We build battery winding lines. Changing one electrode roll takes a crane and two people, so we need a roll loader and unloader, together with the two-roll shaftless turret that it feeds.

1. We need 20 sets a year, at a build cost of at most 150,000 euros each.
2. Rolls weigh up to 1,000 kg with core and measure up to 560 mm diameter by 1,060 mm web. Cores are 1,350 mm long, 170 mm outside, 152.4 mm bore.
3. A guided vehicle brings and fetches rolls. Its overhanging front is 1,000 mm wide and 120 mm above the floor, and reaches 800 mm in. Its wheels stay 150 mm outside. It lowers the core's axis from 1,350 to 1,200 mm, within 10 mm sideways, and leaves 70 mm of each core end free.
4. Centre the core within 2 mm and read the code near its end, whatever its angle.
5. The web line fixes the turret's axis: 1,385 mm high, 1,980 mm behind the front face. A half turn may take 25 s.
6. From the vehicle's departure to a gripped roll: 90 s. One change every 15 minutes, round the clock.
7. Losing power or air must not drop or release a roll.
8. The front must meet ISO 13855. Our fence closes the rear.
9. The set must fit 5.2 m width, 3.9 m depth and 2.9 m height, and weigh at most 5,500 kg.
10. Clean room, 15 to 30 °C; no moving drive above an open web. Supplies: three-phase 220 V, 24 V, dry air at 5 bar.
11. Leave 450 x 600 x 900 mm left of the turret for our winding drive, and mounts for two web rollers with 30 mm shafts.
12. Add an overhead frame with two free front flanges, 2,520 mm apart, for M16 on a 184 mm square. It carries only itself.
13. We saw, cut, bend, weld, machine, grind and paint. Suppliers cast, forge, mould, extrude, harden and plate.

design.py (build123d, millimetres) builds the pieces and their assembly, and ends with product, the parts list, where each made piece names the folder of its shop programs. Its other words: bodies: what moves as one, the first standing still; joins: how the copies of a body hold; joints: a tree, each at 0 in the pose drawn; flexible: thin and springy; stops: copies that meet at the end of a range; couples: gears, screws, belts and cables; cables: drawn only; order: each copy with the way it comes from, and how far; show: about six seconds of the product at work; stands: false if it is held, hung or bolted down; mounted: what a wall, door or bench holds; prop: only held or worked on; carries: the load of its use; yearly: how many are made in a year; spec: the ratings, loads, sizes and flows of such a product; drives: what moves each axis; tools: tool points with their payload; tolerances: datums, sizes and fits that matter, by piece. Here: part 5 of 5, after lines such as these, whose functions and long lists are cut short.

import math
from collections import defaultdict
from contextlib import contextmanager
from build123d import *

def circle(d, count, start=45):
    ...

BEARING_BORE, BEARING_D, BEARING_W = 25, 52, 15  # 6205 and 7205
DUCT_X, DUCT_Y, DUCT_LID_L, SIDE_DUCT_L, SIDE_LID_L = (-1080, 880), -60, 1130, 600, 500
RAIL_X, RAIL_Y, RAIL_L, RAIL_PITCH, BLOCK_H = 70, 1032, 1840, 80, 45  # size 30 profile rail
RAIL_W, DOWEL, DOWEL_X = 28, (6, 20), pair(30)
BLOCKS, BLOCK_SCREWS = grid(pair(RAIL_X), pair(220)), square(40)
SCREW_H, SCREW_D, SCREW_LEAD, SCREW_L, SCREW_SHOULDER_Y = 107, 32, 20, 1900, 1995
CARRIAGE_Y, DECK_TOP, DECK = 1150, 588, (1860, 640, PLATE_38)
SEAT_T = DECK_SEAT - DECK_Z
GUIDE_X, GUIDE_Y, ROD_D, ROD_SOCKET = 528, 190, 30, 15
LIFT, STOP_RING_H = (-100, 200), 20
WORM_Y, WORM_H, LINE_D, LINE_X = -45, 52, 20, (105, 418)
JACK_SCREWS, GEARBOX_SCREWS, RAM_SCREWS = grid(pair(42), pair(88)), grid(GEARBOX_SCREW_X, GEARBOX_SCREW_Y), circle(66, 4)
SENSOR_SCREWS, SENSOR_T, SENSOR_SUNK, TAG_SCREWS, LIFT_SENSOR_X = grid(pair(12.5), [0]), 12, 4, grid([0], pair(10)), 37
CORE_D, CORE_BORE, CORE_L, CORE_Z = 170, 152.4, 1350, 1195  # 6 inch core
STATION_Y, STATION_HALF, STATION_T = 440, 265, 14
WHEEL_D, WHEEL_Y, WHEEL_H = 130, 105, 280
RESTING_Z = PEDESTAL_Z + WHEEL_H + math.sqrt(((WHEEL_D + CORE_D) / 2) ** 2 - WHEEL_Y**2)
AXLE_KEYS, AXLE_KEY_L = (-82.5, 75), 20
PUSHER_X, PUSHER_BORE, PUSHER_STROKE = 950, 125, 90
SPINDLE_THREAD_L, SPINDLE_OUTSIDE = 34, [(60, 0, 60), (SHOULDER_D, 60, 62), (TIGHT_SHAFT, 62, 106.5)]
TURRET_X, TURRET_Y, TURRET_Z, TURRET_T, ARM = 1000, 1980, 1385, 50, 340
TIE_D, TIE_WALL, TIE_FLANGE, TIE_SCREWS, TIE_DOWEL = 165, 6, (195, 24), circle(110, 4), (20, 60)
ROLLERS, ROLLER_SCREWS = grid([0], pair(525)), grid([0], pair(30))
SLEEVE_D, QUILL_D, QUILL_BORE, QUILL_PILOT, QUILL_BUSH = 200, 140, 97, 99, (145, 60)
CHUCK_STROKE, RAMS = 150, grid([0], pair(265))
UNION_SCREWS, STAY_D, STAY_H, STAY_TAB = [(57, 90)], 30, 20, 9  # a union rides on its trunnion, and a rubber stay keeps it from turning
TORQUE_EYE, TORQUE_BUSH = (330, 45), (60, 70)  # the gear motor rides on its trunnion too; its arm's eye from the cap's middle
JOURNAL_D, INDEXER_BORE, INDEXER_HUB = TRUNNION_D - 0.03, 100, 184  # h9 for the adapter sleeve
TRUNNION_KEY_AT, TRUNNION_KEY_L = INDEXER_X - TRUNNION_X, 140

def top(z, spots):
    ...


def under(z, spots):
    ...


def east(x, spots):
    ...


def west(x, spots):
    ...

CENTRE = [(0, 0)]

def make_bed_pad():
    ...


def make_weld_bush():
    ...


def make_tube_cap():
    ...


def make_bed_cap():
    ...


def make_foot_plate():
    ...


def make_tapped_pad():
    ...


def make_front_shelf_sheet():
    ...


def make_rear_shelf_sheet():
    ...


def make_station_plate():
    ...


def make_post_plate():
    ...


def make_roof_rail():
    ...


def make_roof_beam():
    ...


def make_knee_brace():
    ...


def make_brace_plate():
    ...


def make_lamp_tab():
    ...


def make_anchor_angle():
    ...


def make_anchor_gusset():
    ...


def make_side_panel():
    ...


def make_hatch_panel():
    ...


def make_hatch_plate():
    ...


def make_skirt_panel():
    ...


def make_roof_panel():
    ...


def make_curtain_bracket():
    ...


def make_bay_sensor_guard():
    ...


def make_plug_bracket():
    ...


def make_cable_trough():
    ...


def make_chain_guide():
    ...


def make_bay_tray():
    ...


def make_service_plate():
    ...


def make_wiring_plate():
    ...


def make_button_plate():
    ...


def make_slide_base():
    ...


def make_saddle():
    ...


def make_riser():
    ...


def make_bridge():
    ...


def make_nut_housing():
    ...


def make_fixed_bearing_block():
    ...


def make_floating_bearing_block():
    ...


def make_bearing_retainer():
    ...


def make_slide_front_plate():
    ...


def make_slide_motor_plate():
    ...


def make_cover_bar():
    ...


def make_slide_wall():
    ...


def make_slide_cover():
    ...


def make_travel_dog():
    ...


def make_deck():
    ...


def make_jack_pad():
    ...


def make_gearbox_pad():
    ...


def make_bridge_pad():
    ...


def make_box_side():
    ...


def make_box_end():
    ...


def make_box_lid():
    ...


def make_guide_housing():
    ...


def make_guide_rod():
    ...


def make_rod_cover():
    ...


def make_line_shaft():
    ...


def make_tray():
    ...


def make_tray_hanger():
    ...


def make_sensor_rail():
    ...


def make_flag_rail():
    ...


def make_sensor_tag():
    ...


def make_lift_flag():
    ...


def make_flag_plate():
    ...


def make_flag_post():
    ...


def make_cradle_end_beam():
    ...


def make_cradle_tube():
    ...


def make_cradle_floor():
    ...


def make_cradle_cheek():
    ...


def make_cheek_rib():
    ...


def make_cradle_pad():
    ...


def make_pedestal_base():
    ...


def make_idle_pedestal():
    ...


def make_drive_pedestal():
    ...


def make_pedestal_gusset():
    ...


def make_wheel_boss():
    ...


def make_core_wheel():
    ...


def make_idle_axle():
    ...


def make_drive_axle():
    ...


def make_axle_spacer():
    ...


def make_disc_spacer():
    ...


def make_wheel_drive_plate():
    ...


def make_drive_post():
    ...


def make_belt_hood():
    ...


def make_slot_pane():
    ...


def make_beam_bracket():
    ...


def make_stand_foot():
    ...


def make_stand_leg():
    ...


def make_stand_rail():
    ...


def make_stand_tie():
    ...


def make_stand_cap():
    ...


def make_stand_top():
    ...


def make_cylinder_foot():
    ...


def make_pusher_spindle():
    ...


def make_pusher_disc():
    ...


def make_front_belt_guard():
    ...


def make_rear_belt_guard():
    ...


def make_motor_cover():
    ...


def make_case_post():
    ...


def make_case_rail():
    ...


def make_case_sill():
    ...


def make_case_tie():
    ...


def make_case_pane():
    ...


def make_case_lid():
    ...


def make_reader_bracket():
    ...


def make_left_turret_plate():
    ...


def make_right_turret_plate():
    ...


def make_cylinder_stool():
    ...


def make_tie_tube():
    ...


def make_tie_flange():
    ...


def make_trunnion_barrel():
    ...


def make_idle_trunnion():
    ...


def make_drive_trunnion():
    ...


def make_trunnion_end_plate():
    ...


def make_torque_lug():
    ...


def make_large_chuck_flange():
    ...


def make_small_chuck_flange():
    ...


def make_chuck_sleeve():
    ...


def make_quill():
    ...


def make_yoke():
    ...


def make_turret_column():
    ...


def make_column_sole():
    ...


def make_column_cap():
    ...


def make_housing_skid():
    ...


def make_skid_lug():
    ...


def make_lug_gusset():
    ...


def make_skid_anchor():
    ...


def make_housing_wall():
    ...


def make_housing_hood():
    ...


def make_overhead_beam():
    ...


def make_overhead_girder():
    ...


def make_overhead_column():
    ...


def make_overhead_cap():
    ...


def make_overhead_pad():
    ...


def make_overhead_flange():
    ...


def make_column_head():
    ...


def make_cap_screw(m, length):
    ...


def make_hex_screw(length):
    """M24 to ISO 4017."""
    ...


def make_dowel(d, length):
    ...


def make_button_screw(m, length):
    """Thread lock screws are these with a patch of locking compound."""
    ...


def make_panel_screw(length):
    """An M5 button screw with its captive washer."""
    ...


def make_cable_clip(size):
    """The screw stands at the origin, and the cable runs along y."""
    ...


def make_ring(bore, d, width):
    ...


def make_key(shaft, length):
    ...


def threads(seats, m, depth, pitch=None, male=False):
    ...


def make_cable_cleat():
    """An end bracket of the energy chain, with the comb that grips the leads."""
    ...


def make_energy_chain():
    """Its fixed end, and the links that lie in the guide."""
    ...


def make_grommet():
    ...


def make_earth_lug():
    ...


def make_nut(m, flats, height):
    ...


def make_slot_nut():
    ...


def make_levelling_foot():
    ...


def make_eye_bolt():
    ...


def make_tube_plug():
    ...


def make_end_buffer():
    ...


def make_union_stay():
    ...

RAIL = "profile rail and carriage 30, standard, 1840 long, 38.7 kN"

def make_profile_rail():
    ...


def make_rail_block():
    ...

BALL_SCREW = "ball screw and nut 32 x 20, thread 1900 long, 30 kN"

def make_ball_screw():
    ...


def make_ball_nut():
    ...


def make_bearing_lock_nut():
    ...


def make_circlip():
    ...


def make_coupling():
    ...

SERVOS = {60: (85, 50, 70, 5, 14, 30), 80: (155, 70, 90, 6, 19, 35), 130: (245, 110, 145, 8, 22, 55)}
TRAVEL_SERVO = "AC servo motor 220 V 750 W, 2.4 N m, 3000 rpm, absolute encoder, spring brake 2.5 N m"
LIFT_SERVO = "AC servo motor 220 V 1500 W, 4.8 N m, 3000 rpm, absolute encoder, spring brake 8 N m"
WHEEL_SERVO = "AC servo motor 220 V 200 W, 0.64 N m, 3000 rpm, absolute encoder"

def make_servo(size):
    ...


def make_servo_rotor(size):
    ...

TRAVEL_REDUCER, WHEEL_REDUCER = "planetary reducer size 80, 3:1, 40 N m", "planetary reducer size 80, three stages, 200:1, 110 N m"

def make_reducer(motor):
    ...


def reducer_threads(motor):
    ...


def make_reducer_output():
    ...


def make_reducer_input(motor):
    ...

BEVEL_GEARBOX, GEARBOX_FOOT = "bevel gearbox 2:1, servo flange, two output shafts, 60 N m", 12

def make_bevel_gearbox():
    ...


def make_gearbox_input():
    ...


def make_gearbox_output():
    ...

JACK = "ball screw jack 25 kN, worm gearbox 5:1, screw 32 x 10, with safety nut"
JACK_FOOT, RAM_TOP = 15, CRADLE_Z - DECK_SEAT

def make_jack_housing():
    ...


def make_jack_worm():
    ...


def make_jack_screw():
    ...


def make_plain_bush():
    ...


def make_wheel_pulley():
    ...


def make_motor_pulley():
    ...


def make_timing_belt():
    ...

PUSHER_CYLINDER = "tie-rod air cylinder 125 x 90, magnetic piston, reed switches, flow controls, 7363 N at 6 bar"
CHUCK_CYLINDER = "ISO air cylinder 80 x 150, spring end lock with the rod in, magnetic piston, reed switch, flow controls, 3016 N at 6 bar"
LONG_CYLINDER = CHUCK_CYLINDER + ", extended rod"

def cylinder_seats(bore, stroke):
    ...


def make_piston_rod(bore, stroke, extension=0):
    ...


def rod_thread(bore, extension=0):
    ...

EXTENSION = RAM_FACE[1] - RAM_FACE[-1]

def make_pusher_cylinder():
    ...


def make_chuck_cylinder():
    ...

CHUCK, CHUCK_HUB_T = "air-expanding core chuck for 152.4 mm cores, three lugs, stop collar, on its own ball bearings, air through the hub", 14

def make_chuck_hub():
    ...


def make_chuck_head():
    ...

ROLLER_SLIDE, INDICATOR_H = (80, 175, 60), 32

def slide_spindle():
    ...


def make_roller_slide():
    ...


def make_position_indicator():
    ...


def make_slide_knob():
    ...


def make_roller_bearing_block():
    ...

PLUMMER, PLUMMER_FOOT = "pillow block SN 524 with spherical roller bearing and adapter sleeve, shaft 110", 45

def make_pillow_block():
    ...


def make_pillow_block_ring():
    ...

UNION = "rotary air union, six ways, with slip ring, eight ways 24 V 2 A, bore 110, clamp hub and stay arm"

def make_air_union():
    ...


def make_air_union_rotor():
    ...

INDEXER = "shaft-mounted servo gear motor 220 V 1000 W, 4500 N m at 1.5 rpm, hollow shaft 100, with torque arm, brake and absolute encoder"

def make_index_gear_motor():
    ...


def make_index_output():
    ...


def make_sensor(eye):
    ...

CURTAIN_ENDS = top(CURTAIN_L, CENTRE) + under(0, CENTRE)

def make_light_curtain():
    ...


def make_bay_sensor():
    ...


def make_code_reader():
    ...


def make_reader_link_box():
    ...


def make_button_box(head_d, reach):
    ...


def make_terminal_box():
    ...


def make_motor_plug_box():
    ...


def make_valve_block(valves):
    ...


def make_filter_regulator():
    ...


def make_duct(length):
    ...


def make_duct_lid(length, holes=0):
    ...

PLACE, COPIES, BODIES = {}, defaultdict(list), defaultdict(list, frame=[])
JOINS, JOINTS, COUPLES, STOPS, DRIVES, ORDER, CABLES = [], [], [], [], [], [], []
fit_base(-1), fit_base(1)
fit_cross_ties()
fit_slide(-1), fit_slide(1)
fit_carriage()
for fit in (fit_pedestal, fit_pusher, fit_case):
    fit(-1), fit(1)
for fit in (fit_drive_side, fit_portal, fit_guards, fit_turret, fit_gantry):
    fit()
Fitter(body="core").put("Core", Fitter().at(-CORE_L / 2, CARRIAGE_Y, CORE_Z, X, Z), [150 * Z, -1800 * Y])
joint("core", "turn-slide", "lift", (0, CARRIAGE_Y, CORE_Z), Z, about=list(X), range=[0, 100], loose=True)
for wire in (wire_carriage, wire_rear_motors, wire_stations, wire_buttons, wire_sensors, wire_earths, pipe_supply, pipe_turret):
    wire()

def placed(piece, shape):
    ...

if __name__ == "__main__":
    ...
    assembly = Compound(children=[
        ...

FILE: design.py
        *placed("Bed pad", make_bed_pad()),  # Bed pad
        *placed("Weld bush", make_weld_bush()),  # Weld bush
        *placed("Tube cap", make_tube_cap()),  # Tube cap
        *placed("Bed cap", make_bed_cap()),  # Bed cap
        *placed("Foot plate", make_foot_plate()),  # Foot plate
        *placed("Tapped pad", make_tapped_pad()),  # Tapped pad
        *placed("Front shelf sheet", make_front_shelf_sheet()),  # Front shelf sheet
        *placed("Rear shelf sheet", make_rear_shelf_sheet()),  # Rear shelf sheet
        *placed("Station plate", make_station_plate()),  # Station plate
        *placed("Post plate", make_post_plate()),  # Post plate
        *placed("Roof rail", make_roof_rail()),  # Roof rail
        *placed("Roof beam", make_roof_beam()),  # Roof beam
        *placed("Knee brace", make_knee_brace()),  # Knee brace
        *placed("Brace plate", make_brace_plate()),  # Brace plate
        *placed("Lamp tab", make_lamp_tab()),  # Lamp tab
        *placed("Anchor angle", make_anchor_angle()),  # Anchor angle
        *placed("Anchor gusset", make_anchor_gusset()),  # Anchor gusset
        *placed("Side panel", make_side_panel()),  # Side panel
        *placed("Hatch panel", make_hatch_panel()),  # Hatch panel
        *placed("Hatch plate", make_hatch_plate()),  # Hatch plate
        *placed("Skirt panel", make_skirt_panel()),  # Skirt panel
        *placed("Roof panel", make_roof_panel()),  # Roof panel
        *placed("Curtain bracket", make_curtain_bracket()),  # Curtain bracket
        *placed("Bay sensor guard", make_bay_sensor_guard()),  # Bay sensor guard
        *placed("Plug bracket", make_plug_bracket()),  # Plug bracket
        *placed("Cable trough", make_cable_trough()),  # Cable trough
        *placed("Chain guide", make_chain_guide()),  # Chain guide
        *placed("Bay tray", make_bay_tray()),  # Bay tray
        *placed("Service plate", make_service_plate()),  # Service plate
        *placed("Wiring plate", make_wiring_plate()),  # Wiring plate
        *placed("Button plate", make_button_plate()),  # Button plate
        *placed("Slide base", make_slide_base()),  # Slide base
        *placed("Saddle", make_saddle()),  # Saddle
        *placed("Riser", make_riser()),  # Riser
        *placed("Bridge", make_bridge()),  # Bridge
        *placed("Nut housing", make_nut_housing()),  # Nut housing
        *placed("Fixed bearing block", make_fixed_bearing_block()),  # Fixed bearing block
        *placed("Floating bearing block", make_floating_bearing_block()),  # Floating bearing block
        *placed("Bearing retainer", make_bearing_retainer()),  # Bearing retainer
        *placed("Slide front plate", make_slide_front_plate()),  # Slide front plate
        *placed("Slide motor plate", make_slide_motor_plate()),  # Slide motor plate
        *placed("Cover bar", make_cover_bar()),  # Cover bar
        *placed("Slide wall", make_slide_wall()),  # Slide wall
        *placed("Slide cover", make_slide_cover()),  # Slide cover
        *placed("Travel dog", make_travel_dog()),  # Travel dog
        *placed("Deck", make_deck()),  # Deck
        *placed("Jack pad", make_jack_pad()),  # Jack pad
        *placed("Gearbox pad", make_gearbox_pad()),  # Gearbox pad
        *placed("Bridge pad", make_bridge_pad()),  # Bridge pad
        *placed("Box side", make_box_side()),  # Box side
        *placed("Box end", make_box_end()),  # Box end
        *placed("Box lid", make_box_lid()),  # Box lid
        *placed("Guide housing", make_guide_housing()),  # Guide housing
        *placed("Guide rod", make_guide_rod()),  # Guide rod
        *placed("Rod cover", make_rod_cover()),  # Rod cover
        *placed("Line shaft", make_line_shaft()),  # Line shaft
        *placed("Tray", make_tray()),  # Tray
        *placed("Tray hanger", make_tray_hanger()),  # Tray hanger
        *placed("Sensor rail", make_sensor_rail()),  # Sensor rail
        *placed("Flag rail", make_flag_rail()),  # Flag rail
        *placed("Sensor tag", make_sensor_tag()),  # Sensor tag
        *placed("Lift flag", make_lift_flag()),  # Lift flag
        *placed("Flag plate", make_flag_plate()),  # Flag plate
        *placed("Flag post", make_flag_post()),  # Flag post
        *placed("Cradle end beam", make_cradle_end_beam()),  # Cradle end beam
        *placed("Cradle tube", make_cradle_tube()),  # Cradle tube
        *placed("Cradle floor", make_cradle_floor()),  # Cradle floor
        *placed("Cradle cheek", make_cradle_cheek()),  # Cradle cheek
        *placed("Cheek rib", make_cheek_rib()),  # Cheek rib
        *placed("Cradle pad", make_cradle_pad()),  # Cradle pad
        *placed("Pedestal base", make_pedestal_base()),  # Pedestal base
        *placed("Idle pedestal", make_idle_pedestal()),  # Idle pedestal
        *placed("Drive pedestal", make_drive_pedestal()),  # Drive pedestal
        *placed("Pedestal gusset", make_pedestal_gusset()),  # Pedestal gusset
        *placed("Wheel boss", make_wheel_boss()),  # Wheel boss
        *placed("Core wheel", make_core_wheel()),  # Core wheel
        *placed("Idle axle", make_idle_axle()),  # Idle axle
        *placed("Drive axle", make_drive_axle()),  # Drive axle
        *placed("Axle spacer", make_axle_spacer()),  # Axle spacer
        *placed("Disc spacer", make_disc_spacer()),  # Disc spacer
        *placed("Wheel drive plate", make_wheel_drive_plate()),  # Wheel drive plate
        *placed("Drive post", make_drive_post()),  # Drive post
        *placed("Belt hood", make_belt_hood()),  # Belt hood
        *placed("Slot pane", make_slot_pane()),  # Slot pane
        *placed("Beam bracket", make_beam_bracket()),  # Beam bracket
        *placed("Stand foot", make_stand_foot()),  # Stand foot
        *placed("Stand leg", make_stand_leg()),  # Stand leg
        *placed("Stand rail", make_stand_rail()),  # Stand rail
        *placed("Stand tie", make_stand_tie()),  # Stand tie
        *placed("Stand cap", make_stand_cap()),  # Stand cap
        *placed("Stand top", make_stand_top()),  # Stand top
        *placed("Cylinder foot", make_cylinder_foot()),  # Cylinder foot
        *placed("Pusher spindle", make_pusher_spindle()),  # Pusher spindle
        *placed("Pusher disc", make_pusher_disc()),  # Pusher disc
        *placed("Front belt guard", make_front_belt_guard()),  # Front belt guard
        *placed("Rear belt guard", make_rear_belt_guard()),  # Rear belt guard
        *placed("Motor cover", make_motor_cover()),  # Motor cover
        *placed("Case post", make_case_post()),  # Case post
        *placed("Case rail", make_case_rail()),  # Case rail
        *placed("Case sill", make_case_sill()),  # Case sill
        *placed("Case tie", make_case_tie()),  # Case tie
        *placed("Case pane", make_case_pane()),  # Case pane
        *placed("Case lid", make_case_lid()),  # Case lid
        *placed("Reader bracket", make_reader_bracket()),  # Reader bracket
        *placed("Left turret plate", make_left_turret_plate()),  # Left turret plate
        *placed("Right turret plate", make_right_turret_plate()),  # Right turret plate
        *placed("Cylinder stool", make_cylinder_stool()),  # Cylinder stool
        *placed("Tie tube", make_tie_tube()),  # Tie tube
        *placed("Tie flange", make_tie_flange()),  # Tie flange
        *placed("Trunnion barrel", make_trunnion_barrel()),  # Trunnion barrel
        *placed("Idle trunnion", make_idle_trunnion()),  # Idle trunnion
        *placed("Drive trunnion", make_drive_trunnion()),  # Drive trunnion
        *placed("Trunnion end plate", make_trunnion_end_plate()),  # Trunnion end plate
        *placed("Torque lug", make_torque_lug()),  # Torque lug
        *placed("Large chuck flange", make_large_chuck_flange()),  # Large chuck flange
        *placed("Small chuck flange", make_small_chuck_flange()),  # Small chuck flange
        *placed("Chuck sleeve", make_chuck_sleeve()),  # Chuck sleeve
        *placed("Quill", make_quill()),  # Quill
        *placed("Yoke", make_yoke()),  # Yoke
        *placed("Turret column", make_turret_column()),  # Turret column
        *placed("Column sole", make_column_sole()),  # Column sole
        *placed("Column cap", make_column_cap()),  # Column cap
        *placed("Housing skid", make_housing_skid()),  # Housing skid
        *placed("Skid lug", make_skid_lug()),  # Skid lug
        *placed("Lug gusset", make_lug_gusset()),  # Lug gusset
        *placed("Skid anchor", make_skid_anchor()),  # Skid anchor
        *placed("Housing wall", make_housing_wall()),  # Housing wall
        *placed("Housing hood", make_housing_hood()),  # Housing hood
        *placed("Overhead beam", make_overhead_beam()),  # Overhead beam
        *placed("Overhead girder", make_overhead_girder()),  # Overhead girder
        *placed("Overhead column", make_overhead_column()),  # Overhead column
        *placed("Overhead cap", make_overhead_cap()),  # Overhead cap
        *placed("Overhead pad", make_overhead_pad()),  # Overhead pad
        *placed("Overhead flange", make_overhead_flange()),  # Overhead flange
        *placed("Column head", make_column_head()),  # Column head
        *placed("Inner ring", make_ring(BEARING_BORE, 33.6, BEARING_W)),  # Inner ring
        *placed("Outer ring", make_ring(34.2, BEARING_D, BEARING_W)),  # Outer ring
        *placed("Thrust inner ring", make_ring(BEARING_BORE, 33.6, 2 * BEARING_W)),  # Thrust inner ring
        *placed("Thrust outer ring", make_ring(34.2, BEARING_D, 2 * BEARING_W)),  # Thrust outer ring
        *placed("Disc inner ring", make_ring(BEARING_BORE, 33.6, BEARING_W)),  # Disc inner ring
        *placed("Disc outer ring", make_ring(34.2, BEARING_D, BEARING_W)),  # Disc outer ring
        *placed("End washer", make_ring(10.5, 30, 2.5)),  # End washer
        *placed("Slot washer", make_ring(8.4, 24, 2)),  # Slot washer
        *placed("Panel screw M5x12", make_panel_screw(12)),  # Panel screw M5x12
        *placed("Panel screw M5x14", make_panel_screw(14)),  # Panel screw M5x14
        *placed("Small cable clip", make_cable_clip("Small")),  # Small cable clip
        *placed("Medium cable clip", make_cable_clip("Medium")),  # Medium cable clip
        *placed("Large cable clip", make_cable_clip("Large")),  # Large cable clip
        *placed("Cable cleat", make_cable_cleat()),  # Cable cleat
        *placed("Energy chain", make_energy_chain()),  # Energy chain
        *placed("Grommet", make_grommet()),  # Grommet
        *placed("Earth lug", make_earth_lug()),  # Earth lug
        *placed("Lid washer", make_ring(6.4, 18, 1.6)),  # Lid washer
        *placed("Stop washer", make_ring(13.5, 44, 4)),  # Stop washer
        *placed("Stop ring", make_ring(ROD_D - 1, 42, STOP_RING_H)),  # Stop ring
        *placed("Quill bush", make_ring(QUILL_D + 0.1, QUILL_BUSH[0] + 0.08, QUILL_BUSH[1])),  # Quill bush
        *placed("Line key", make_key(LINE_D, AXLE_KEY_L)),  # Line key
        *placed("Axle key", make_key(BEARING_BORE, AXLE_KEY_L)),  # Axle key
        *placed("Trunnion key", make_key(INDEXER_BORE, TRUNNION_KEY_L)),  # Trunnion key
        *placed("Slide dowel", make_dowel(*DOWEL)),  # Slide dowel
        *placed("Tie dowel", make_dowel(*TIE_DOWEL)),  # Tie dowel
        *placed("Rod nut", make_nut(20, 30, 10)),  # Rod nut
        *placed("Pusher rod nut", make_nut(27, 41, 13.5)),  # Pusher rod nut
        *placed("Foot lock nut", make_nut(16, 24, 8)),  # Foot lock nut
        *placed("Nut M24", make_nut(24, 36, 21.5)),  # Nut M24
        *placed("Washer M24", make_ring(25, 44, 4)),  # Washer M24
        *placed("Slot nut", make_slot_nut()),  # Slot nut
        *placed("Levelling foot", make_levelling_foot()),  # Levelling foot
        *placed("Eye bolt", make_eye_bolt()),  # Eye bolt
        *placed("Tube plug", make_tube_plug()),  # Tube plug
        *placed("End buffer", make_end_buffer()),  # End buffer
        *placed("Profile rail", make_profile_rail()),  # Profile rail
        *placed("Rail block", make_rail_block()),  # Rail block
        *placed("Ball screw", make_ball_screw()),  # Ball screw
        *placed("Ball nut", make_ball_nut()),  # Ball nut
        *placed("Bearing lock nut", make_bearing_lock_nut()),  # Bearing lock nut
        *placed("Circlip", make_circlip()),  # Circlip
        *placed("Coupling", make_coupling()),  # Coupling
        *placed("Travel motor", make_servo(80)),  # Travel motor
        *placed("Travel rotor", make_servo_rotor(80)),  # Travel rotor
        *placed("Lift motor", make_servo(130)),  # Lift motor
        *placed("Lift rotor", make_servo_rotor(130)),  # Lift rotor
        *placed("Wheel motor", make_servo(60)),  # Wheel motor
        *placed("Wheel rotor", make_servo_rotor(60)),  # Wheel rotor
        *placed("Travel reducer", make_reducer(80)),  # Travel reducer
        *placed("Travel reducer output", make_reducer_output()),  # Travel reducer output
        *placed("Travel reducer input", make_reducer_input(80)),  # Travel reducer input
        *placed("Wheel reducer", make_reducer(60)),  # Wheel reducer
        *placed("Wheel reducer output", make_reducer_output()),  # Wheel reducer output
        *placed("Wheel reducer input", make_reducer_input(60)),  # Wheel reducer input
        *placed("Bevel gearbox", make_bevel_gearbox()),  # Bevel gearbox
        *placed("Gearbox input", make_gearbox_input()),  # Gearbox input
        *placed("Gearbox output", make_gearbox_output()),  # Gearbox output
        *placed("Jack housing", make_jack_housing()),  # Jack housing
        *placed("Jack worm", make_jack_worm()),  # Jack worm

        *placed("Jack nut", make_ring(SCREW_D + 0.1, 61, 49.8)),  # Jack nut
        *placed("Jack screw", make_jack_screw()),  # Jack screw
        *placed("Plain bush", make_plain_bush()),  # Plain bush
        *placed("Wheel pulley", make_wheel_pulley()),  # Wheel pulley
        *placed("Motor pulley", make_motor_pulley()),  # Motor pulley
        *placed("Timing belt", make_timing_belt()),  # Timing belt
        *placed("Pusher cylinder", make_pusher_cylinder()),  # Pusher cylinder
        *placed("Pusher rod", make_piston_rod(PUSHER_BORE, PUSHER_STROKE)),  # Pusher rod
        *placed("Right chuck cylinder", make_chuck_cylinder()),  # Right chuck cylinder
        *placed("Right chuck rod", make_piston_rod(80, CHUCK_STROKE)),  # Right chuck rod
        *placed("Left chuck cylinder", make_chuck_cylinder()),  # Left chuck cylinder
        *placed("Left chuck rod", make_piston_rod(80, CHUCK_STROKE, EXTENSION)),  # Left chuck rod
        *placed("Chuck hub", make_chuck_hub()),  # Chuck hub
        *placed("Chuck head", make_chuck_head()),  # Chuck head
        *placed("Position indicator", make_position_indicator()),  # Position indicator
        *placed("Slide knob", make_slide_knob()),  # Slide knob
        *placed("Roller bearing block", make_roller_bearing_block()),  # Roller bearing block
        *placed("Roller slide", make_roller_slide()),  # Roller slide
        *placed("Core", make_ring(CORE_BORE, CORE_D, CORE_L)),  # Core
        *placed("Pillow block", make_pillow_block()),  # Pillow block
        *placed("Pillow block ring", make_pillow_block_ring()),  # Pillow block ring
        *placed("Air union", make_air_union()),  # Air union
        *placed("Air union rotor", make_air_union_rotor()),  # Air union rotor
        *placed("Union stay", make_union_stay()),  # Union stay
        *placed("Index gear motor", make_index_gear_motor()),  # Index gear motor
        *placed("Index output", make_index_output()),  # Index output
        *placed("Torque bush", make_ring(24.2, TORQUE_BUSH[0] + 0.08, TORQUE_BUSH[1])),  # Torque bush
        *placed("Proximity sensor", make_sensor(top(SENSOR_T, CENTRE))),  # Proximity sensor
        *placed("Lift sensor", make_sensor(east(16, [(0, 8)]))),  # Lift sensor
        *placed("Light sensor", make_sensor(west(-16, [(0, 4)]))),  # Light sensor
        *placed("Light curtain", make_light_curtain()),  # Light curtain
        *placed("Bay sensor", make_bay_sensor()),  # Bay sensor
        *placed("Code reader", make_code_reader()),  # Code reader
        *placed("Reader link box", make_reader_link_box()),  # Reader link box
        *placed("Stop button", make_button_box(40, 84)),  # Stop button
        *placed("Reset button", make_button_box(30, 67)),  # Reset button
        *placed("Terminal box", make_terminal_box()),  # Terminal box
        *placed("Motor plug box", make_motor_plug_box()),  # Motor plug box
        *placed("Valve block", make_valve_block(3)),  # Valve block
        *placed("Chuck valve block", make_valve_block(4)),  # Chuck valve block
        *placed("Filter regulator", make_filter_regulator()),  # Filter regulator
        *placed("Front duct", make_duct(DUCT_X[1] - DUCT_X[0])),  # Front duct
        *placed("Front duct lid", make_duct_lid(DUCT_LID_L)),  # Front duct lid
        *placed("Side duct", make_duct(SIDE_DUCT_L)),  # Side duct
        *placed("Side duct lid", make_duct_lid(SIDE_LID_L, 14)),  # Side duct lid
        *placed("Button screw M5x6", make_button_screw(5, 6)),  # Button screw M5x6
        *placed("Button screw M5x8", make_button_screw(5, 8)),  # Button screw M5x8
        *placed("Button screw M5x10", make_button_screw(5, 10)),  # Button screw M5x10
        *placed("Button screw M5x12", make_button_screw(5, 12)),  # Button screw M5x12
        *placed("Button screw M5x16", make_button_screw(5, 16)),  # Button screw M5x16
        *placed("Button screw M6x12", make_button_screw(6, 12)),  # Button screw M6x12
        *placed("Button screw M6x14", make_button_screw(6, 14)),  # Button screw M6x14
        *placed("Cap screw M3x12", make_cap_screw(3, 12)),  # Cap screw M3x12
        *placed("Cap screw M3x40", make_cap_screw(3, 40)),  # Cap screw M3x40
        *placed("Cap screw M5x16", make_cap_screw(5, 16)),  # Cap screw M5x16
        *placed("Cap screw M5x20", make_cap_screw(5, 20)),  # Cap screw M5x20
        *placed("Cap screw M5x30", make_cap_screw(5, 30)),  # Cap screw M5x30
        *placed("Cap screw M5x50", make_cap_screw(5, 50)),  # Cap screw M5x50
        *placed("Cap screw M6x16", make_cap_screw(6, 16)),  # Cap screw M6x16
        *placed("Cap screw M6x20", make_cap_screw(6, 20)),  # Cap screw M6x20
        *placed("Cap screw M6x25", make_cap_screw(6, 25)),  # Cap screw M6x25
        *placed("Cap screw M6x30", make_cap_screw(6, 30)),  # Cap screw M6x30
        *placed("Cap screw M6x50", make_cap_screw(6, 50)),  # Cap screw M6x50
        *placed("Cap screw M8x16", make_cap_screw(8, 16)),  # Cap screw M8x16
        *placed("Cap screw M8x25", make_cap_screw(8, 25)),  # Cap screw M8x25
        *placed("Cap screw M8x30", make_cap_screw(8, 30)),  # Cap screw M8x30
        *placed("Cap screw M8x40", make_cap_screw(8, 40)),  # Cap screw M8x40
        *placed("Cap screw M8x55", make_cap_screw(8, 55)),  # Cap screw M8x55
        *placed("Cap screw M8x60", make_cap_screw(8, 60)),  # Cap screw M8x60
        *placed("Cap screw M8x90", make_cap_screw(8, 90)),  # Cap screw M8x90
        *placed("Cap screw M10x16", make_cap_screw(10, 16)),  # Cap screw M10x16
        *placed("Cap screw M10x20", make_cap_screw(10, 20)),  # Cap screw M10x20
        *placed("Cap screw M10x25", make_cap_screw(10, 25)),  # Cap screw M10x25
        *placed("Cap screw M10x30", make_cap_screw(10, 30)),  # Cap screw M10x30
        *placed("Cap screw M10x35", make_cap_screw(10, 35)),  # Cap screw M10x35
        *placed("Cap screw M10x40", make_cap_screw(10, 40)),  # Cap screw M10x40
        *placed("Cap screw M10x60", make_cap_screw(10, 60)),  # Cap screw M10x60
        *placed("Cap screw M10x65", make_cap_screw(10, 65)),  # Cap screw M10x65
        *placed("Cap screw M12x20", make_cap_screw(12, 20)),  # Cap screw M12x20
        *placed("Cap screw M12x25", make_cap_screw(12, 25)),  # Cap screw M12x25
        *placed("Cap screw M12x45", make_cap_screw(12, 45)),  # Cap screw M12x45
        *placed("Cap screw M12x65", make_cap_screw(12, 65)),  # Cap screw M12x65
        *placed("Cap screw M16x35", make_cap_screw(16, 35)),  # Cap screw M16x35
        *placed("Cap screw M16x55", make_cap_screw(16, 55)),  # Cap screw M16x55
        *placed("Cap screw M16x70", make_cap_screw(16, 70)),  # Cap screw M16x70
        *placed("Cap screw M20x45", make_cap_screw(20, 45)),  # Cap screw M20x45
        *placed("Hex screw M24x80", make_hex_screw(80)),  # Hex screw M24x80
        *placed("Hex screw M24x130", make_hex_screw(130)),  # Hex screw M24x130
        *placed("Thread lock screw M4x6", make_button_screw(4, 6)),  # Thread lock screw M4x6
        *placed("Thread lock screw M10x20", make_button_screw(10, 20)),  # Thread lock screw M10x20
    ])


STEEL, ALUMINIUM, EXTRUDED = "mild steel S235", "aluminium 6061-T6", "aluminium 6063-T6"
CREAM, ORANGE, GREY, SLATE = "#e4e0cc paint", "#e2592a paint", "#b9bec6 paint", "#93a6a9 paint"


def made(folder, material, finish):
    return {"folder": folder, "material": material, "finish": finish}


def bought(name, material, finish, grams, threaded=None):
    return {"bought": name, "material": material, "finish": finish, "grams": grams, **({"threads": threaded} if threaded else {})}


ON_WHEELS, IN_CHUCKS, OVER_WHEELS = RESTING_Z - CORE_Z, TURRET_Z - CORE_Z, 125
AT_STATION, AT_CHUCKS = STATION_Y - CARRIAGE_Y, TURRET_Y - ARM - CARRIAGE_Y
LET_GO, ONE_TURN = 60, 360 * CORE_D / WHEEL_D

product = {
    "name": "Electrode roll loader and unloader",
    "yearly": 20,
    "pieces": {
        "Lower post": made("lower_post", STEEL, CREAM),
        "Upper post": made("upper_post", STEEL, CREAM),
        "Shelf leg": made("shelf_leg", STEEL, CREAM),
        "Base tie": made("base_tie", STEEL, CREAM),
        "Rear tie": made("rear_tie", STEEL, CREAM),
        "Long stub": made("long_stub", STEEL, CREAM),
        "Tail stub": made("tail_stub", STEEL, CREAM),
        "Cross tie": made("cross_tie", STEEL, CREAM),
        "Cross tie plate": made("cross_tie_plate", STEEL, CREAM),
        "Cross tie pad": made("cross_tie_pad", STEEL, CREAM),
        "Short stub": made("short_stub", STEEL, CREAM),
        "Bay rail": made("bay_rail", STEEL, CREAM),
        "Shelf tie": made("shelf_tie", STEEL, CREAM),
        "Shelf rail": made("shelf_rail", STEEL, CREAM),
        "Outer bed rail": made("outer_bed_rail", STEEL, CREAM),
        "Inner bed rail": made("inner_bed_rail", STEEL, CREAM),
        "Bed pad": made("bed_pad", STEEL, CREAM),
        "Weld bush": made("weld_bush", STEEL, CREAM),
        "Tube cap": made("tube_cap", STEEL, CREAM),
        "Bed cap": made("bed_cap", STEEL, CREAM),
        "Foot plate": made("foot_plate", "stainless steel 304", "stainless steel"),
        "Tapped pad": made("tapped_pad", STEEL, CREAM),
        "Front shelf sheet": made("front_shelf_sheet", STEEL, CREAM),
        "Rear shelf sheet": made("rear_shelf_sheet", STEEL, CREAM),
        "Station plate": made("station_plate", STEEL, CREAM),
        "Post plate": made("post_plate", STEEL, CREAM),
        "Roof rail": made("roof_rail", STEEL, CREAM),
        "Roof beam": made("roof_beam", STEEL, CREAM),
        "Knee brace": made("knee_brace", STEEL, CREAM),
        "Brace plate": made("brace_plate", STEEL, CREAM),
        "Lamp tab": made("lamp_tab", STEEL, CREAM),
        "Anchor angle": made("anchor_angle", STEEL, CREAM),
        "Anchor gusset": made("anchor_gusset", STEEL, CREAM),
        "Side panel": made("side_panel", "PC", "clear"),
        "Hatch panel": made("hatch_panel", "PC", "clear"),
        "Hatch plate": made("hatch_plate", STEEL, CREAM),
        "Skirt panel": made("skirt_panel", "PC", "clear"),
        "Roof panel": made("roof_panel", "PC", "clear"),
        "Curtain bracket": made("curtain_bracket", EXTRUDED, ORANGE),
        "Bay sensor guard": made("bay_sensor_guard", EXTRUDED, ORANGE),
        "Plug bracket": made("plug_bracket", EXTRUDED, ORANGE),
        "Cable trough": made("cable_trough", EXTRUDED, "#3c4046 anodised aluminium"),
        "Chain guide": made("chain_guide", STEEL, "#3c4046 paint"),
        "Bay tray": made("bay_tray", "stainless steel 304", "stainless steel"),
        "Service plate": made("service_plate", STEEL, CREAM),
        "Wiring plate": made("wiring_plate", STEEL, CREAM),
        "Button plate": made("button_plate", STEEL, CREAM),
        "Slide base": made("slide_base", STEEL, "#5f8a7a paint"),
        "Saddle": made("saddle", ALUMINIUM, GREY),
        "Riser": made("riser", ALUMINIUM, GREY),
        "Bridge": made("bridge", ALUMINIUM, GREY),
        "Nut housing": made("nut_housing", STEEL, "nickel"),
        "Fixed bearing block": made("fixed_bearing_block", STEEL, "nickel"),
        "Floating bearing block": made("floating_bearing_block", STEEL, "nickel"),
        "Bearing retainer": made("bearing_retainer", STEEL, "nickel"),
        "Slide front plate": made("slide_front_plate", ALUMINIUM, SLATE),
        "Slide motor plate": made("slide_motor_plate", ALUMINIUM, SLATE),
        "Cover bar": made("cover_bar", ALUMINIUM, GREY),
        "Slide wall": made("slide_wall", STEEL, SLATE),
        "Slide cover": made("slide_cover", "stainless steel 304", "stainless steel"),
        "Travel dog": made("travel_dog", STEEL, "nickel"),
        "Deck": made("deck", STEEL, CREAM),
        "Jack pad": made("jack_pad", STEEL, CREAM),
        "Gearbox pad": made("gearbox_pad", STEEL, CREAM),
        "Bridge pad": made("bridge_pad", STEEL, CREAM),
        "Box side": made("box_side", STEEL, CREAM),
        "Box end": made("box_end", STEEL, CREAM),
        "Box lid": made("box_lid", STEEL, CREAM),
        "Guide housing": made("guide_housing", ALUMINIUM, "#3c4046 anodised aluminium"),
        "Guide rod": made("guide_rod", "hardened shaft steel", "ground steel"),
        "Rod cover": made("rod_cover", "stainless steel 304", "stainless steel"),
        "Line shaft": made("line_shaft", "steel C45", "blackened steel"),
        "Tray": made("tray", "steel DC01", CREAM),
        "Tray hanger": made("tray_hanger", EXTRUDED, "anodised aluminium"),
        "Sensor rail": made("sensor_rail", EXTRUDED, "anodised aluminium"),
        "Flag rail": made("flag_rail", EXTRUDED, "anodised aluminium"),
        "Sensor tag": made("sensor_tag", STEEL, ORANGE),
        "Lift flag": made("lift_flag", STEEL, "nickel"),
        "Flag plate": made("flag_plate", STEEL, CREAM),
        "Flag post": made("flag_post", STEEL, CREAM),
        "Cradle end beam": made("cradle_end_beam", STEEL, CREAM),
        "Cradle tube": made("cradle_tube", STEEL, CREAM),
        "Cradle floor": made("cradle_floor", STEEL, CREAM),
        "Cradle cheek": made("cradle_cheek", STEEL, CREAM),
        "Cheek rib": made("cheek_rib", STEEL, CREAM),
        "Cradle pad": made("cradle_pad", "acetal (POM)", "black plastic"),
        "Pedestal base": made("pedestal_base", ALUMINIUM, GREY),
        "Idle pedestal": made("idle_pedestal", ALUMINIUM, GREY),
        "Drive pedestal": made("drive_pedestal", ALUMINIUM, GREY),
        "Pedestal gusset": made("pedestal_gusset", ALUMINIUM, GREY),
        "Wheel boss": made("wheel_boss", "steel C45", "nickel"),
        "Core wheel": made("core_wheel", "steel C45", "nickel"),
        "Idle axle": made("idle_axle", "steel C45", "blackened steel"),
        "Drive axle": made("drive_axle", "steel C45", "blackened steel"),
        "Axle spacer": made("axle_spacer", "steel C45", "blackened steel"),
        "Disc spacer": made("disc_spacer", "steel C45", "blackened steel"),
        "Wheel drive plate": made("wheel_drive_plate", STEEL, GREY),
        "Drive post": made("drive_post", STEEL, "nickel"),
        "Belt hood": made("belt_hood", "steel DC01", "#e0a010 paint"),
        "Slot pane": made("slot_pane", "PC", "clear"),
        "Beam bracket": made("beam_bracket", EXTRUDED, ORANGE),
        "Stand foot": made("stand_foot", STEEL, CREAM),
        "Stand leg": made("stand_leg", STEEL, CREAM),
        "Stand rail": made("stand_rail", STEEL, CREAM),
        "Stand tie": made("stand_tie", STEEL, CREAM),
        "Stand cap": made("stand_cap", STEEL, CREAM),
        "Stand top": made("stand_top", STEEL, CREAM),
        "Cylinder foot": made("cylinder_foot", STEEL, "nickel"),
        "Pusher spindle": {**made("pusher_spindle", "steel C45", "nickel"), "threads": threads(under(0, CENTRE), 27, SPINDLE_THREAD_L, 2)},
        "Pusher disc": made("pusher_disc", "acetal (POM)", "black plastic"),
        "Front belt guard": made("front_belt_guard", "steel DC01", "#e0a010 paint"),
        "Rear belt guard": made("rear_belt_guard", "steel DC01", "#e0a010 paint"),
        "Motor cover": made("motor_cover", "steel DC01", CREAM),
        "Case post": made("case_post", EXTRUDED, "anodised aluminium"),
        "Case rail": made("case_rail", EXTRUDED, "anodised aluminium"),
        "Case sill": made("case_sill", EXTRUDED, "anodised aluminium"),
        "Case tie": made("case_tie", EXTRUDED, "anodised aluminium"),
        "Case pane": made("case_pane", "PC", "clear"),
        "Case lid": made("case_lid", "PC", "clear"),
        "Reader bracket": made("reader_bracket", STEEL, ORANGE),
        "Left turret plate": made("left_turret_plate", STEEL, CREAM),
        "Right turret plate": made("right_turret_plate", STEEL, CREAM),
        "Cylinder stool": made("cylinder_stool", STEEL, CREAM),
        "Tie tube": made("tie_tube", STEEL, CREAM),
        "Tie flange": made("tie_flange", STEEL, CREAM),
        "Trunnion barrel": made("trunnion_barrel", "structural steel S355", CREAM),
        "Idle trunnion": made("idle_trunnion", "structural steel S355", CREAM),
        "Drive trunnion": made("drive_trunnion", "structural steel S355", CREAM),
        "Trunnion end plate": made("trunnion_end_plate", STEEL, CREAM),
        "Torque lug": made("torque_lug", STEEL, CREAM),
        "Large chuck flange": made("large_chuck_flange", "steel C45", "nickel"),
        "Small chuck flange": made("small_chuck_flange", "steel C45", "nickel"),
        "Chuck sleeve": made("chuck_sleeve", "steel C45", "nickel"),
        "Quill": made("quill", "steel C45", "chrome"),
        "Yoke": made("yoke", STEEL, "black paint"),
        "Turret column": made("turret_column", STEEL, CREAM),
        "Column sole": made("column_sole", STEEL, CREAM),
        "Column cap": made("column_cap", STEEL, CREAM),
        "Housing skid": made("housing_skid", STEEL, CREAM),
        "Skid lug": made("skid_lug", STEEL, CREAM),
        "Lug gusset": made("lug_gusset", STEEL, CREAM),
        "Skid anchor": made("skid_anchor", STEEL, CREAM),
        "Housing wall": made("housing_wall", STEEL, CREAM),
        "Housing hood": made("housing_hood", "steel DC01", CREAM),
        "Overhead beam": made("overhead_beam", STEEL, CREAM),
        "Overhead girder": made("overhead_girder", STEEL, CREAM),
        "Overhead column": made("overhead_column", STEEL, CREAM),
        "Overhead cap": made("overhead_cap", STEEL, CREAM),
        "Overhead pad": made("overhead_pad", STEEL, CREAM),
        "Overhead flange": made("overhead_flange", STEEL, CREAM),
        "Column head": made("column_head", STEEL, CREAM),
        "Inner ring": {"bought": "BEARING 6205"},
        "Outer ring": {"bought": "BEARING 6205"},
        "Thrust inner ring": bought("angular contact ball bearing pair 7205 DB, 25 x 52 x 30", "bearing steel", "ground steel", 95),
        "Thrust outer ring": bought("angular contact ball bearing pair 7205 DB, 25 x 52 x 30", "bearing steel", "ground steel", 175),
        "Disc inner ring": bought("angular contact ball bearing 7205 B 2RS, 25 x 52 x 15", "bearing steel", "ground steel", 48),
        "Disc outer ring": bought("angular contact ball bearing 7205 B 2RS, 25 x 52 x 15", "bearing steel", "ground steel", 87),
        "End washer": bought("large washer ISO7093 M10, 30 x 2.5", "steel", "zinc steel", 12),
        "Slot washer": bought("large washer ISO7093 M8, 24 x 2", "steel", "zinc steel", 6),
        "Panel screw M5x12": bought("button screw M5 x 12 with captive washer 13", "steel", "zinc steel", 3.4, threads(top(0, CENTRE), 5, 11, male=True)),
        "Panel screw M5x14": bought("button screw M5 x 14 with captive washer 13", "steel", "zinc steel", 3.7, threads(top(0, CENTRE), 5, 13, male=True)),
        "Small cable clip": bought("cable clamp, P-clip 4, rubber lined", "steel", "zinc steel", 4),
        "Medium cable clip": bought("cable clamp, P-clip 20, rubber lined", "steel", "zinc steel", 10),
        "Large cable clip": bought("cable clamp, P-clip 30, rubber lined", "steel", "blackened steel", 14),
        "Cable cleat": bought("end bracket for energy chain 25 x 25, with split strain relief block, seven ways", "PA", "black plastic", 60),
        "Energy chain": bought("energy chain 25 x 25 inside, bend radius 100, 24 links of 46, with shelf, fixed end bracket and strain relief", "PA", "black plastic", 700),
        "Grommet": bought("sleeve grommet for a 25 mm hole, bore 21", "EPDM rubber", "black rubber", 4),
        "Earth lug": bought("ring terminal M5 for an earth wire of 4 mm2", "tinned copper", "yellow plastic", 1.5),
        "Lid washer": bought("large washer ISO7093 M6, 18 x 1.6", "steel", "zinc steel", 2.8),
        "Stop washer": bought("extra large washer ISO7094 M12, 44 x 4", "steel", "zinc steel", 43),
        "Stop ring": bought("urethane bumper ring 29 x 42 x 20", "polyurethane rubber", "black rubber", 17),
        "Quill bush": bought("wrapped bush, PTFE lined, 140 x 145 x 60", "steel and PTFE", "grey steel", 490),
        "Line key": bought("parallel key DIN6885 A 6 x 6 x 20, steel C45", "steel C45", "bright steel", 5),
        "Axle key": bought("parallel key DIN6885 A 8 x 7 x 20, steel C45", "steel C45", "bright steel", 8),
        "Trunnion key": bought("parallel key DIN6885 A 28 x 16 x 140, steel C45", "steel C45", "bright steel", 470),
        "Slide dowel": {"bought": "ISO2338 6x20"},
        "Tie dowel": {"bought": "ISO2338 20x60"},
        "Rod nut": {"bought": "ISO4035 M20x1.5"},
        "Pusher rod nut": bought("thin hexagon nut M27x2, ISO 8675", "steel", "zinc steel", 95, threads(under(0, CENTRE), 27, 13.5, 2)),
        "Foot lock nut": {"bought": "ISO4035 M16"},
        "Nut M24": {"bought": "ISO4032 M24"},
        "Washer M24": {"bought": "ISO7089 M24"},
        "Slot nut": bought("T-slot nut for profile, slot 6, M5, steel", "mild steel", "zinc steel", 6, threads(top(0, CENTRE), 5, 5)),
        "Levelling foot": bought("steel levelling foot M16 x 90, fixed base 70, 1500 kg", "steel", "zinc steel", 600, threads(top(115, CENTRE), 16, 85, male=True)),
        "Eye bolt": bought("eye bolt DIN580 M16, 700 kg, steel C15E, zinc-plated", "forged steel C15E", "zinc steel", 273, threads(top(0, CENTRE), 16, 27, male=True)),
        "Tube plug": bought("round ribbed tube plug 60 x 2", "TPE", "grey plastic", 14),
        "End buffer": bought("urethane buffer 40 x 40, 90 Shore A, one stud M8 x 13", "polyurethane rubber", "black rubber", 85, threads(top(0, CENTRE), 8, 13, male=True)),
        "Profile rail": bought(RAIL, "bearing steel", "ground steel", 8230),
        "Rail block": bought(RAIL, "bearing steel", "ground steel", 880, threads(top(BLOCK_H, BLOCK_SCREWS), 8, 10)),
        "Ball screw": bought(BALL_SCREW, "bearing steel", "bright steel", 11400, threads(under(-50, CENTRE), 25, 20, 1.5, male=True)),
        "Ball nut": bought(BALL_SCREW, "bearing steel", "grey steel", 935),
        "Bearing lock nut": bought("precision bearing lock nut M25x1.5", "steel", "blackened steel", 75, threads(under(0, CENTRE), 25, 18, 1.5)),
        "Circlip": bought("shaft circlip DIN 471 25 x 1.2, groove 23.9 x 1.3", "spring steel", "blackened spring steel", 1.8),
        "Coupling": bought("disc coupling, clamp hubs with keyway, bores 20, 30 N m", "aluminium", "aluminium", 260),
        "Travel motor": bought(TRAVEL_SERVO, "aluminium", "black paint", 2500),
        "Travel rotor": bought(TRAVEL_SERVO, "steel", "bright steel", 900),
        "Lift motor": bought(LIFT_SERVO, "aluminium", "black paint", 6800),
        "Lift rotor": bought(LIFT_SERVO, "steel", "bright steel", 2400),
        "Wheel motor": bought(WHEEL_SERVO, "aluminium", "black paint", 700),
        "Wheel rotor": bought(WHEEL_SERVO, "steel", "bright steel", 250),
        "Travel reducer": bought(TRAVEL_REDUCER, "steel", "grey steel", 1450, reducer_threads(80)),
        "Travel reducer output": bought(TRAVEL_REDUCER, "steel", "bright steel", 480),
        "Travel reducer input": bought(TRAVEL_REDUCER, "steel", "bright steel", 200),
        "Wheel reducer": bought(WHEEL_REDUCER, "steel", "grey steel", 2300, reducer_threads(60)),
        "Wheel reducer output": bought(WHEEL_REDUCER, "steel", "bright steel", 480),
        "Wheel reducer input": bought(WHEEL_REDUCER, "steel", "bright steel", 280),
        "Bevel gearbox": bought(BEVEL_GEARBOX, "cast iron", "dark grey paint", 7500, threads(under(-SEAT_T, circle(SERVOS[130][2], 4)), 8, 18)),
        "Gearbox input": bought(BEVEL_GEARBOX, "steel", "bright steel", 450),
        "Gearbox output": bought(BEVEL_GEARBOX, "steel", "bright steel", 750),
        "Jack housing": bought(JACK, "cast iron", "dark grey paint", 9500),
        "Jack worm": bought(JACK, "steel", "bright steel", 650),
        "Jack nut": bought(JACK, "bronze", "bronze", 900),
        "Jack screw": bought(JACK, "steel", "dark steel", 3200, threads(top(RAM_TOP, RAM_SCREWS), 10, 16)),
        "Plain bush": bought("plain linear bush 30 x 45 x 123, long, flanged, two dry polymer liners, 25 kN static", "aluminium", "anodised aluminium", 330),
        "Wheel pulley": bought("timing pulley HTD 5M, 40 teeth, 15 mm belt, hub 48, bore 25, keyway", "aluminium 6061", "aluminium", 235),
        "Motor pulley": bought("timing pulley HTD 5M, 40 teeth, two 15 mm belts, clamp hub, bore 20, keyway", "aluminium 6061", "aluminium", 315),
        "Timing belt": {**bought("timing belt HTD 5M, 15 wide, endless, 650 long, 130 teeth", "rubber", "black rubber", 33), "flexible": True},
        "Pusher cylinder": bought(PUSHER_CYLINDER, "aluminium", "anodised aluminium", 4500, threads(cylinder_seats(PUSHER_BORE, PUSHER_STROKE), 12, 16)),
        "Pusher rod": bought(PUSHER_CYLINDER, "chromed steel C45", "chrome", 2200, rod_thread(PUSHER_BORE)),
        "Right chuck cylinder": bought(CHUCK_CYLINDER, "aluminium", "anodised aluminium", 3100, threads(cylinder_seats(80, CHUCK_STROKE), 10, 16)),
        "Right chuck rod": bought(CHUCK_CYLINDER, "chromed steel C45", "chrome", 1320, rod_thread(80)),
        "Left chuck cylinder": bought(LONG_CYLINDER, "aluminium", "anodised aluminium", 3100, threads(cylinder_seats(80, CHUCK_STROKE), 10, 16)),
        "Left chuck rod": bought(LONG_CYLINDER, "chromed steel C45", "chrome", 2040, rod_thread(80, EXTENSION)),
        "Chuck hub": bought(CHUCK, "steel", "blackened steel", 3900),
        "Chuck head": bought(CHUCK, "steel", "bright steel", 13000),
        "Position indicator": bought("mechanical position indicator, bore 10", "PA", "#e2592a plastic", 50),
        "Slide knob": bought("knurled knob 40, tapped M10", "PA", "black plastic", 35, threads(under(0, CENTRE), 10, 15)),
        "Roller bearing block": bought("bearing block with self-aligning insert, for a shaft of 30", "steel", "nickel", 4000, threads(under(0, ROLLER_SCREWS), 10, 18)),
        "Roller slide": bought("roller adjusting slide with spindle and clamping lever, for a shaft of 30", "aluminium", "#a8874f paint", 2200,
                               threads(under(0, ROLLER_SCREWS), 10, 18) + threads([slide_spindle() * Pos(0, 0, INDICATOR_H + 12)], 10, 16, male=True)),
        "Core": {**bought("glass-fibre winding core 152.4 x 170 x 1350", "glass-fibre composite", "#a9cfb4 plastic", 11000), "prop": True},
        "Pillow block": bought(PLUMMER, "cast iron", "dark grey paint", 28000),
        "Pillow block ring": bought(PLUMMER, "bearing steel", "ground steel", 7000),
        "Air union": bought(UNION, "aluminium", "anodised aluminium", 3600),
        "Air union rotor": bought(UNION, "steel", "bright steel", 7500),
        "Union stay": bought("rubber mount 30 x 20, stud and tapped hole M8", "rubber", "black rubber", 45, threads(top(0, CENTRE), 8, 20, male=True) + threads(top(STAY_H, CENTRE), 8, 9)),
        "Index gear motor": bought(INDEXER, "cast iron", "dark grey paint", 95000),
        "Index output": bought(INDEXER, "steel", "bright steel", 24000),
        "Torque bush": bought("bonded torque arm bush 24 x 60 x 70, elastic between two steel sleeves, 25 kN", "steel", "blackened steel", 750),
        "Proximity sensor": bought("inductive proximity sensor, flat, range 5 mm, 24 V 15 mA", "PBT", "black plastic", 20),
        "Lift sensor": bought("inductive proximity sensor, flat, side face, range 5 mm, 24 V 15 mA", "PBT", "#e2592a plastic", 20),
        "Light sensor": bought("photoelectric sensor, flat, lens on its end, 24 V 30 mA", "PBT", "black plastic", 20),
        "Light curtain": bought("safety light curtain bar, type 4, 1600 mm, 24 V 0.2 A", "aluminium", "anodised aluminium", 2300, threads(CURTAIN_ENDS, 6, 12)),
        "Bay sensor": bought("area sensor bar, 600 mm, 24 V 0.1 A", "aluminium", "black paint", 600),
        "Code reader": bought("fixed code reader, 24 V 0.3 A", "aluminium", "#3f8fd6 paint", 250),
        "Reader link box": bought("connection box for the code reader, 24 V", "PC", "#8ea6bd plastic", 260),
        "Stop button": bought("emergency stop button in a box with mounting lugs, 2 NC, 24 V", "PC", "yellow plastic", 190),
        "Reset button": bought("reset push button in a box with mounting lugs, 1 NO, 24 V", "PC", "light grey plastic", 160),
        "Terminal box": bought("terminal box 400 x 200 x 120, with 30 glands M16, remote I/O, terminals and the cabinet's plugs, 24 V 10 A", "steel", "light grey paint", 5500),
        "Motor plug box": bought("motor connector box 300 x 200 x 120, steel partition, 10 screened glands M20, 10 sockets M23, 400 V 28 A", "steel", "light grey paint", 4200),
        "Valve block": bought("valve manifold, two 5/3 solenoid valves G1/4 with exhaust centre, and dump valve, 24 V DC", "aluminium", "anodised aluminium", 1100),
        "Chuck valve block": bought("valve manifold, four detented 5/2 double solenoid valves G1/8, inlet check valve, two pressure switches, 24 V DC", "aluminium", "anodised aluminium", 1200),
        "Filter regulator": bought("air filter regulator G1/4 with lockable shut-off, gauge and inlet coupling, 10 bar", "aluminium", "light grey paint", 450),
        "Front duct": bought("slotted wiring duct 70 x 72, 1960 long", "PVC", "#c5d0d8 plastic", 900),
        "Front duct lid": bought("wiring duct lid 70, 1130 long", "PVC", "#dcdde6 plastic", 200),
        "Side duct": bought("slotted wiring duct 70 x 72, 600 long", "PVC", "#c5d0d8 plastic", 280),
        "Side duct lid": bought("wiring duct lid 70, perforated, 500 long", "PVC", "#c5d0d8 plastic", 85),
        "Button screw M5x6": {"bought": "ISO7380 M5x6"},
        "Button screw M5x8": {"bought": "ISO7380 M5x8"},
        "Button screw M5x10": {"bought": "ISO7380 M5x10"},
        "Button screw M5x12": {"bought": "ISO7380 M5x12"},
        "Button screw M5x16": {"bought": "ISO7380 M5x16"},
        "Button screw M6x12": {"bought": "ISO7380 M6x12"},
        "Button screw M6x14": {"bought": "ISO7380 M6x14"},
        "Cap screw M3x12": {"bought": "ISO4762 M3x12"},
        "Cap screw M3x40": {"bought": "ISO4762 M3x40"},
        "Cap screw M5x16": {"bought": "ISO4762 M5x16"},
        "Cap screw M5x20": {"bought": "ISO4762 M5x20"},
        "Cap screw M5x30": {"bought": "ISO4762 M5x30"},
        "Cap screw M5x50": {"bought": "ISO4762 M5x50"},
        "Cap screw M6x16": {"bought": "ISO4762 M6x16"},
        "Cap screw M6x20": {"bought": "ISO4762 M6x20"},
        "Cap screw M6x25": {"bought": "ISO4762 M6x25"},
        "Cap screw M6x30": {"bought": "ISO4762 M6x30"},
        "Cap screw M6x50": {"bought": "ISO4762 M6x50"},
        "Cap screw M8x16": {"bought": "ISO4762 M8x16"},
        "Cap screw M8x25": {"bought": "ISO4762 M8x25"},
        "Cap screw M8x30": {"bought": "ISO4762 M8x30"},
        "Cap screw M8x40": {"bought": "ISO4762 M8x40"},
        "Cap screw M8x55": {"bought": "ISO4762 M8x55"},
        "Cap screw M8x60": {"bought": "ISO4762 M8x60"},
        "Cap screw M8x90": {"bought": "ISO4762 M8x90"},
        "Cap screw M10x16": {"bought": "ISO4762 M10x16"},
        "Cap screw M10x20": {"bought": "ISO4762 M10x20"},
        "Cap screw M10x25": {"bought": "ISO4762 M10x25"},
        "Cap screw M10x30": {"bought": "ISO4762 M10x30"},
        "Cap screw M10x35": {"bought": "ISO4762 M10x35"},
        "Cap screw M10x40": {"bought": "ISO4762 M10x40"},
        "Cap screw M10x60": {"bought": "ISO4762 M10x60"},
        "Cap screw M10x65": {"bought": "ISO4762 M10x65"},
        "Cap screw M12x20": {"bought": "ISO4762 M12x20"},
        "Cap screw M12x25": {"bought": "ISO4762 M12x25"},
        "Cap screw M12x45": {"bought": "ISO4762 M12x45"},
        "Cap screw M12x65": {"bought": "ISO4762 M12x65"},
        "Cap screw M16x35": {"bought": "ISO4762 M16x35"},
        "Cap screw M16x55": {"bought": "ISO4762 M16x55"},
        "Cap screw M16x70": {"bought": "ISO4762 M16x70"},
        "Cap screw M20x45": {"bought": "ISO4762 M20x45"},
        "Hex screw M24x80": {"bought": "ISO4017 M24x80"},
        "Hex screw M24x130": {"bought": "ISO4017 M24x130"},
        "Thread lock screw M4x6": {"bought": "ISO7380 M4x6"},
        "Thread lock screw M10x20": {"bought": "ISO7380 M10x20"},
    },
    "bodies": BODIES,
    "joins": JOINS,
    "joints": JOINTS,
    "stops": STOPS,
    "couples": COUPLES,
    "drives": DRIVES,
    "tools": [{"on": "Cradle floor-1", "at": [0, CARRIAGE_Y, CORE_Z], "payload_kg": 1000}],  # the roll lies on the cradle's four pads
    # Electrics. Drivers, controller and safety controller stand in the line's cabinet, which is left out. Each motor and encoder cable keeps its
    # screen up to a socket of its own on the motor plug box; all other leads end in the terminal box, on remote I/O or at the cabinet's plug.
    # Rail 220 V 3~, 20 A: from the cabinet's breaker through two safety contactors to the five servo drivers.
    # Rail 24 V DC, 10 A: from the cabinet's supply to brakes (2 x 0.9 A, 2 x 0.4 A), valves (0.5 A), remote I/O, curtains, sensors and reader (1.8 A).
    # Earth: a wire of 4 mm2 from the terminal box to a screw of its own on each base and on the deck; each motor has its earth in its cable.
    # Air, 5 bar: from the line through the filter regulator to the chuck valve block, and from there to the dump valve and the pushers' two valves.
    # The chucks are never dumped: for each pair a valve for the rams and one for the lugs, which stay as set without current, behind a check valve.
    # Should the air fail all the same, the end locks keep the quills in, and the core lies between the two collars.
    # Travel motors, 2 x 750 W, 5.1 A, peak 15.3 A: a 750 W driver each, geared as a gantry; cable 4 x 1.5 mm2 with 2 x 0.75 mm2 from a brake relay, encoder cable 3 pairs.
    # Lift motor, 1.5 kW, 8.3 A, peak 25 A: 1.5 kW driver; cable 4 x 1.5 mm2 with 2 x 0.75 mm2 from its brake relay, and encoder cable, in the energy chain.
    # Wheel motor, 200 W, 1.6 A, peak 4.8 A: 200 W driver; cable 4 x 0.75 mm2, encoder cable 3 pairs.
    # Index motor, 1 kW, 5.6 A, peak 17 A: 1 kW driver; cable 4 x 1.5 mm2 with 2 x 0.75 mm2 from its brake relay, encoder cable 3 pairs.
    # Travel sensors (6), lift sensors (3), core sensor, beam pair, the pushers' reed switches (4): a 24 V input each; cable 3 x 0.25 mm2.
    # The chucks' reed switches (8): a 24 V input each, through the unions' slip rings; cable 8 x 0.25 mm2. The cradle sinks from under a roll only
    # when both chucks report "in" and the lugs' pressure switch is made, and takes one away only when both report "out".
    # Code reader: through its link box, 24 V and Ethernet in one sleeve. Valve blocks: 24 V outputs and two inputs, a cable of 16 x 0.14 mm2 each.
    # Two stop buttons (2 NC), light curtain and bay sensors (2 OSSD each), and the gate of the winder's fence: inputs of the safety controller.
    # It has the drivers brake to rest, then opens both contactors, drops the four brakes and dumps the pushers' air (stop category 1),
    # and stays tripped until all is clear and the reset button is pressed. The vehicle comes and goes only while the drives are so stopped.
    # The carriage's tray hangs into the bay sensors' beams. So it waits for the vehicle behind them, and may run in only while they are clear;
    # they are muted for as long as both travel encoders place it in the bay. The light curtain is never muted.
    # It limits the travel to 50 mm/s in the front 250 mm, and the wheels under a full roll to 15 deg/s. That both stop before a hand is there
    # isn't shown yet: the stopping time must be measured, and the curtain moved forward to the distance that ISO 13855 then asks.
    # The fence, which joins the portal's rear posts and shuts in the turret and the slides' tails, belongs to the winder and is left out
    "cables": CABLES,
    # Pads, station plates, column caps and tie flanges are faced after welding. Weldments are painted before anything is screwed to them; cables come last
    "order": ORDER,
    # The core is set down on the wheels, centred, and turned for the reader; then it is carried to the turret, whose chucks run in.
    "show": [
        {"move": {"lift": OVER_WHEELS}, "seconds": 0.5},
        {"move": {"travel": AT_STATION}, "seconds": 1},
        {"move": {"lift": ON_WHEELS}, "seconds": 0.4},
        {"move": {"lift": ON_WHEELS - LET_GO, "core.slide": LET_GO}, "seconds": 0.3},
        {"move": {"left pusher": PUSHER_STROKE, "right pusher": PUSHER_STROKE}, "seconds": 0.4},
        {"move": {"turn core": ONE_TURN, "left front wheel": ONE_TURN, "left rear wheel": ONE_TURN,
                  "core.turn": -360, "left disc": -360, "right disc": -360, "index": 180}, "seconds": 1.8},
        {"move": {"left pusher": 0, "right pusher": 0}, "seconds": 0.3},
        {"move": {"lift": ON_WHEELS, "core.slide": 0}, "seconds": 0.3},
        {"move": {"lift": OVER_WHEELS}, "seconds": 0.3},
        {"move": {"travel": AT_CHUCKS}, "seconds": 1.3},
        {"move": {"lift": IN_CHUCKS}, "seconds": 0.4},
        {"move": {"left rear chuck": CHUCK_STROKE, "right rear chuck": CHUCK_STROKE}, "seconds": 0.6},
    ],
    "tolerances": {"together": [["Slide base", piece] for piece in ("Fixed bearing block", "Floating bearing block", "Slide motor plate")]},
    "carries": [{"on": COPIES["Cradle pad"], "newtons": 9810}],
    "stands": False,
    # These are plugged to the floor; the anchor bolts are not drawn
    "mounted": COPIES["Anchor angle"] + COPIES["Column sole"] + COPIES["Skid lug"] + COPIES["Skid anchor"] + COPIES["Overhead flange"][:2] + ["Front duct-1", "Side duct-1"],
    "spec": {"grams": 4700000},
}
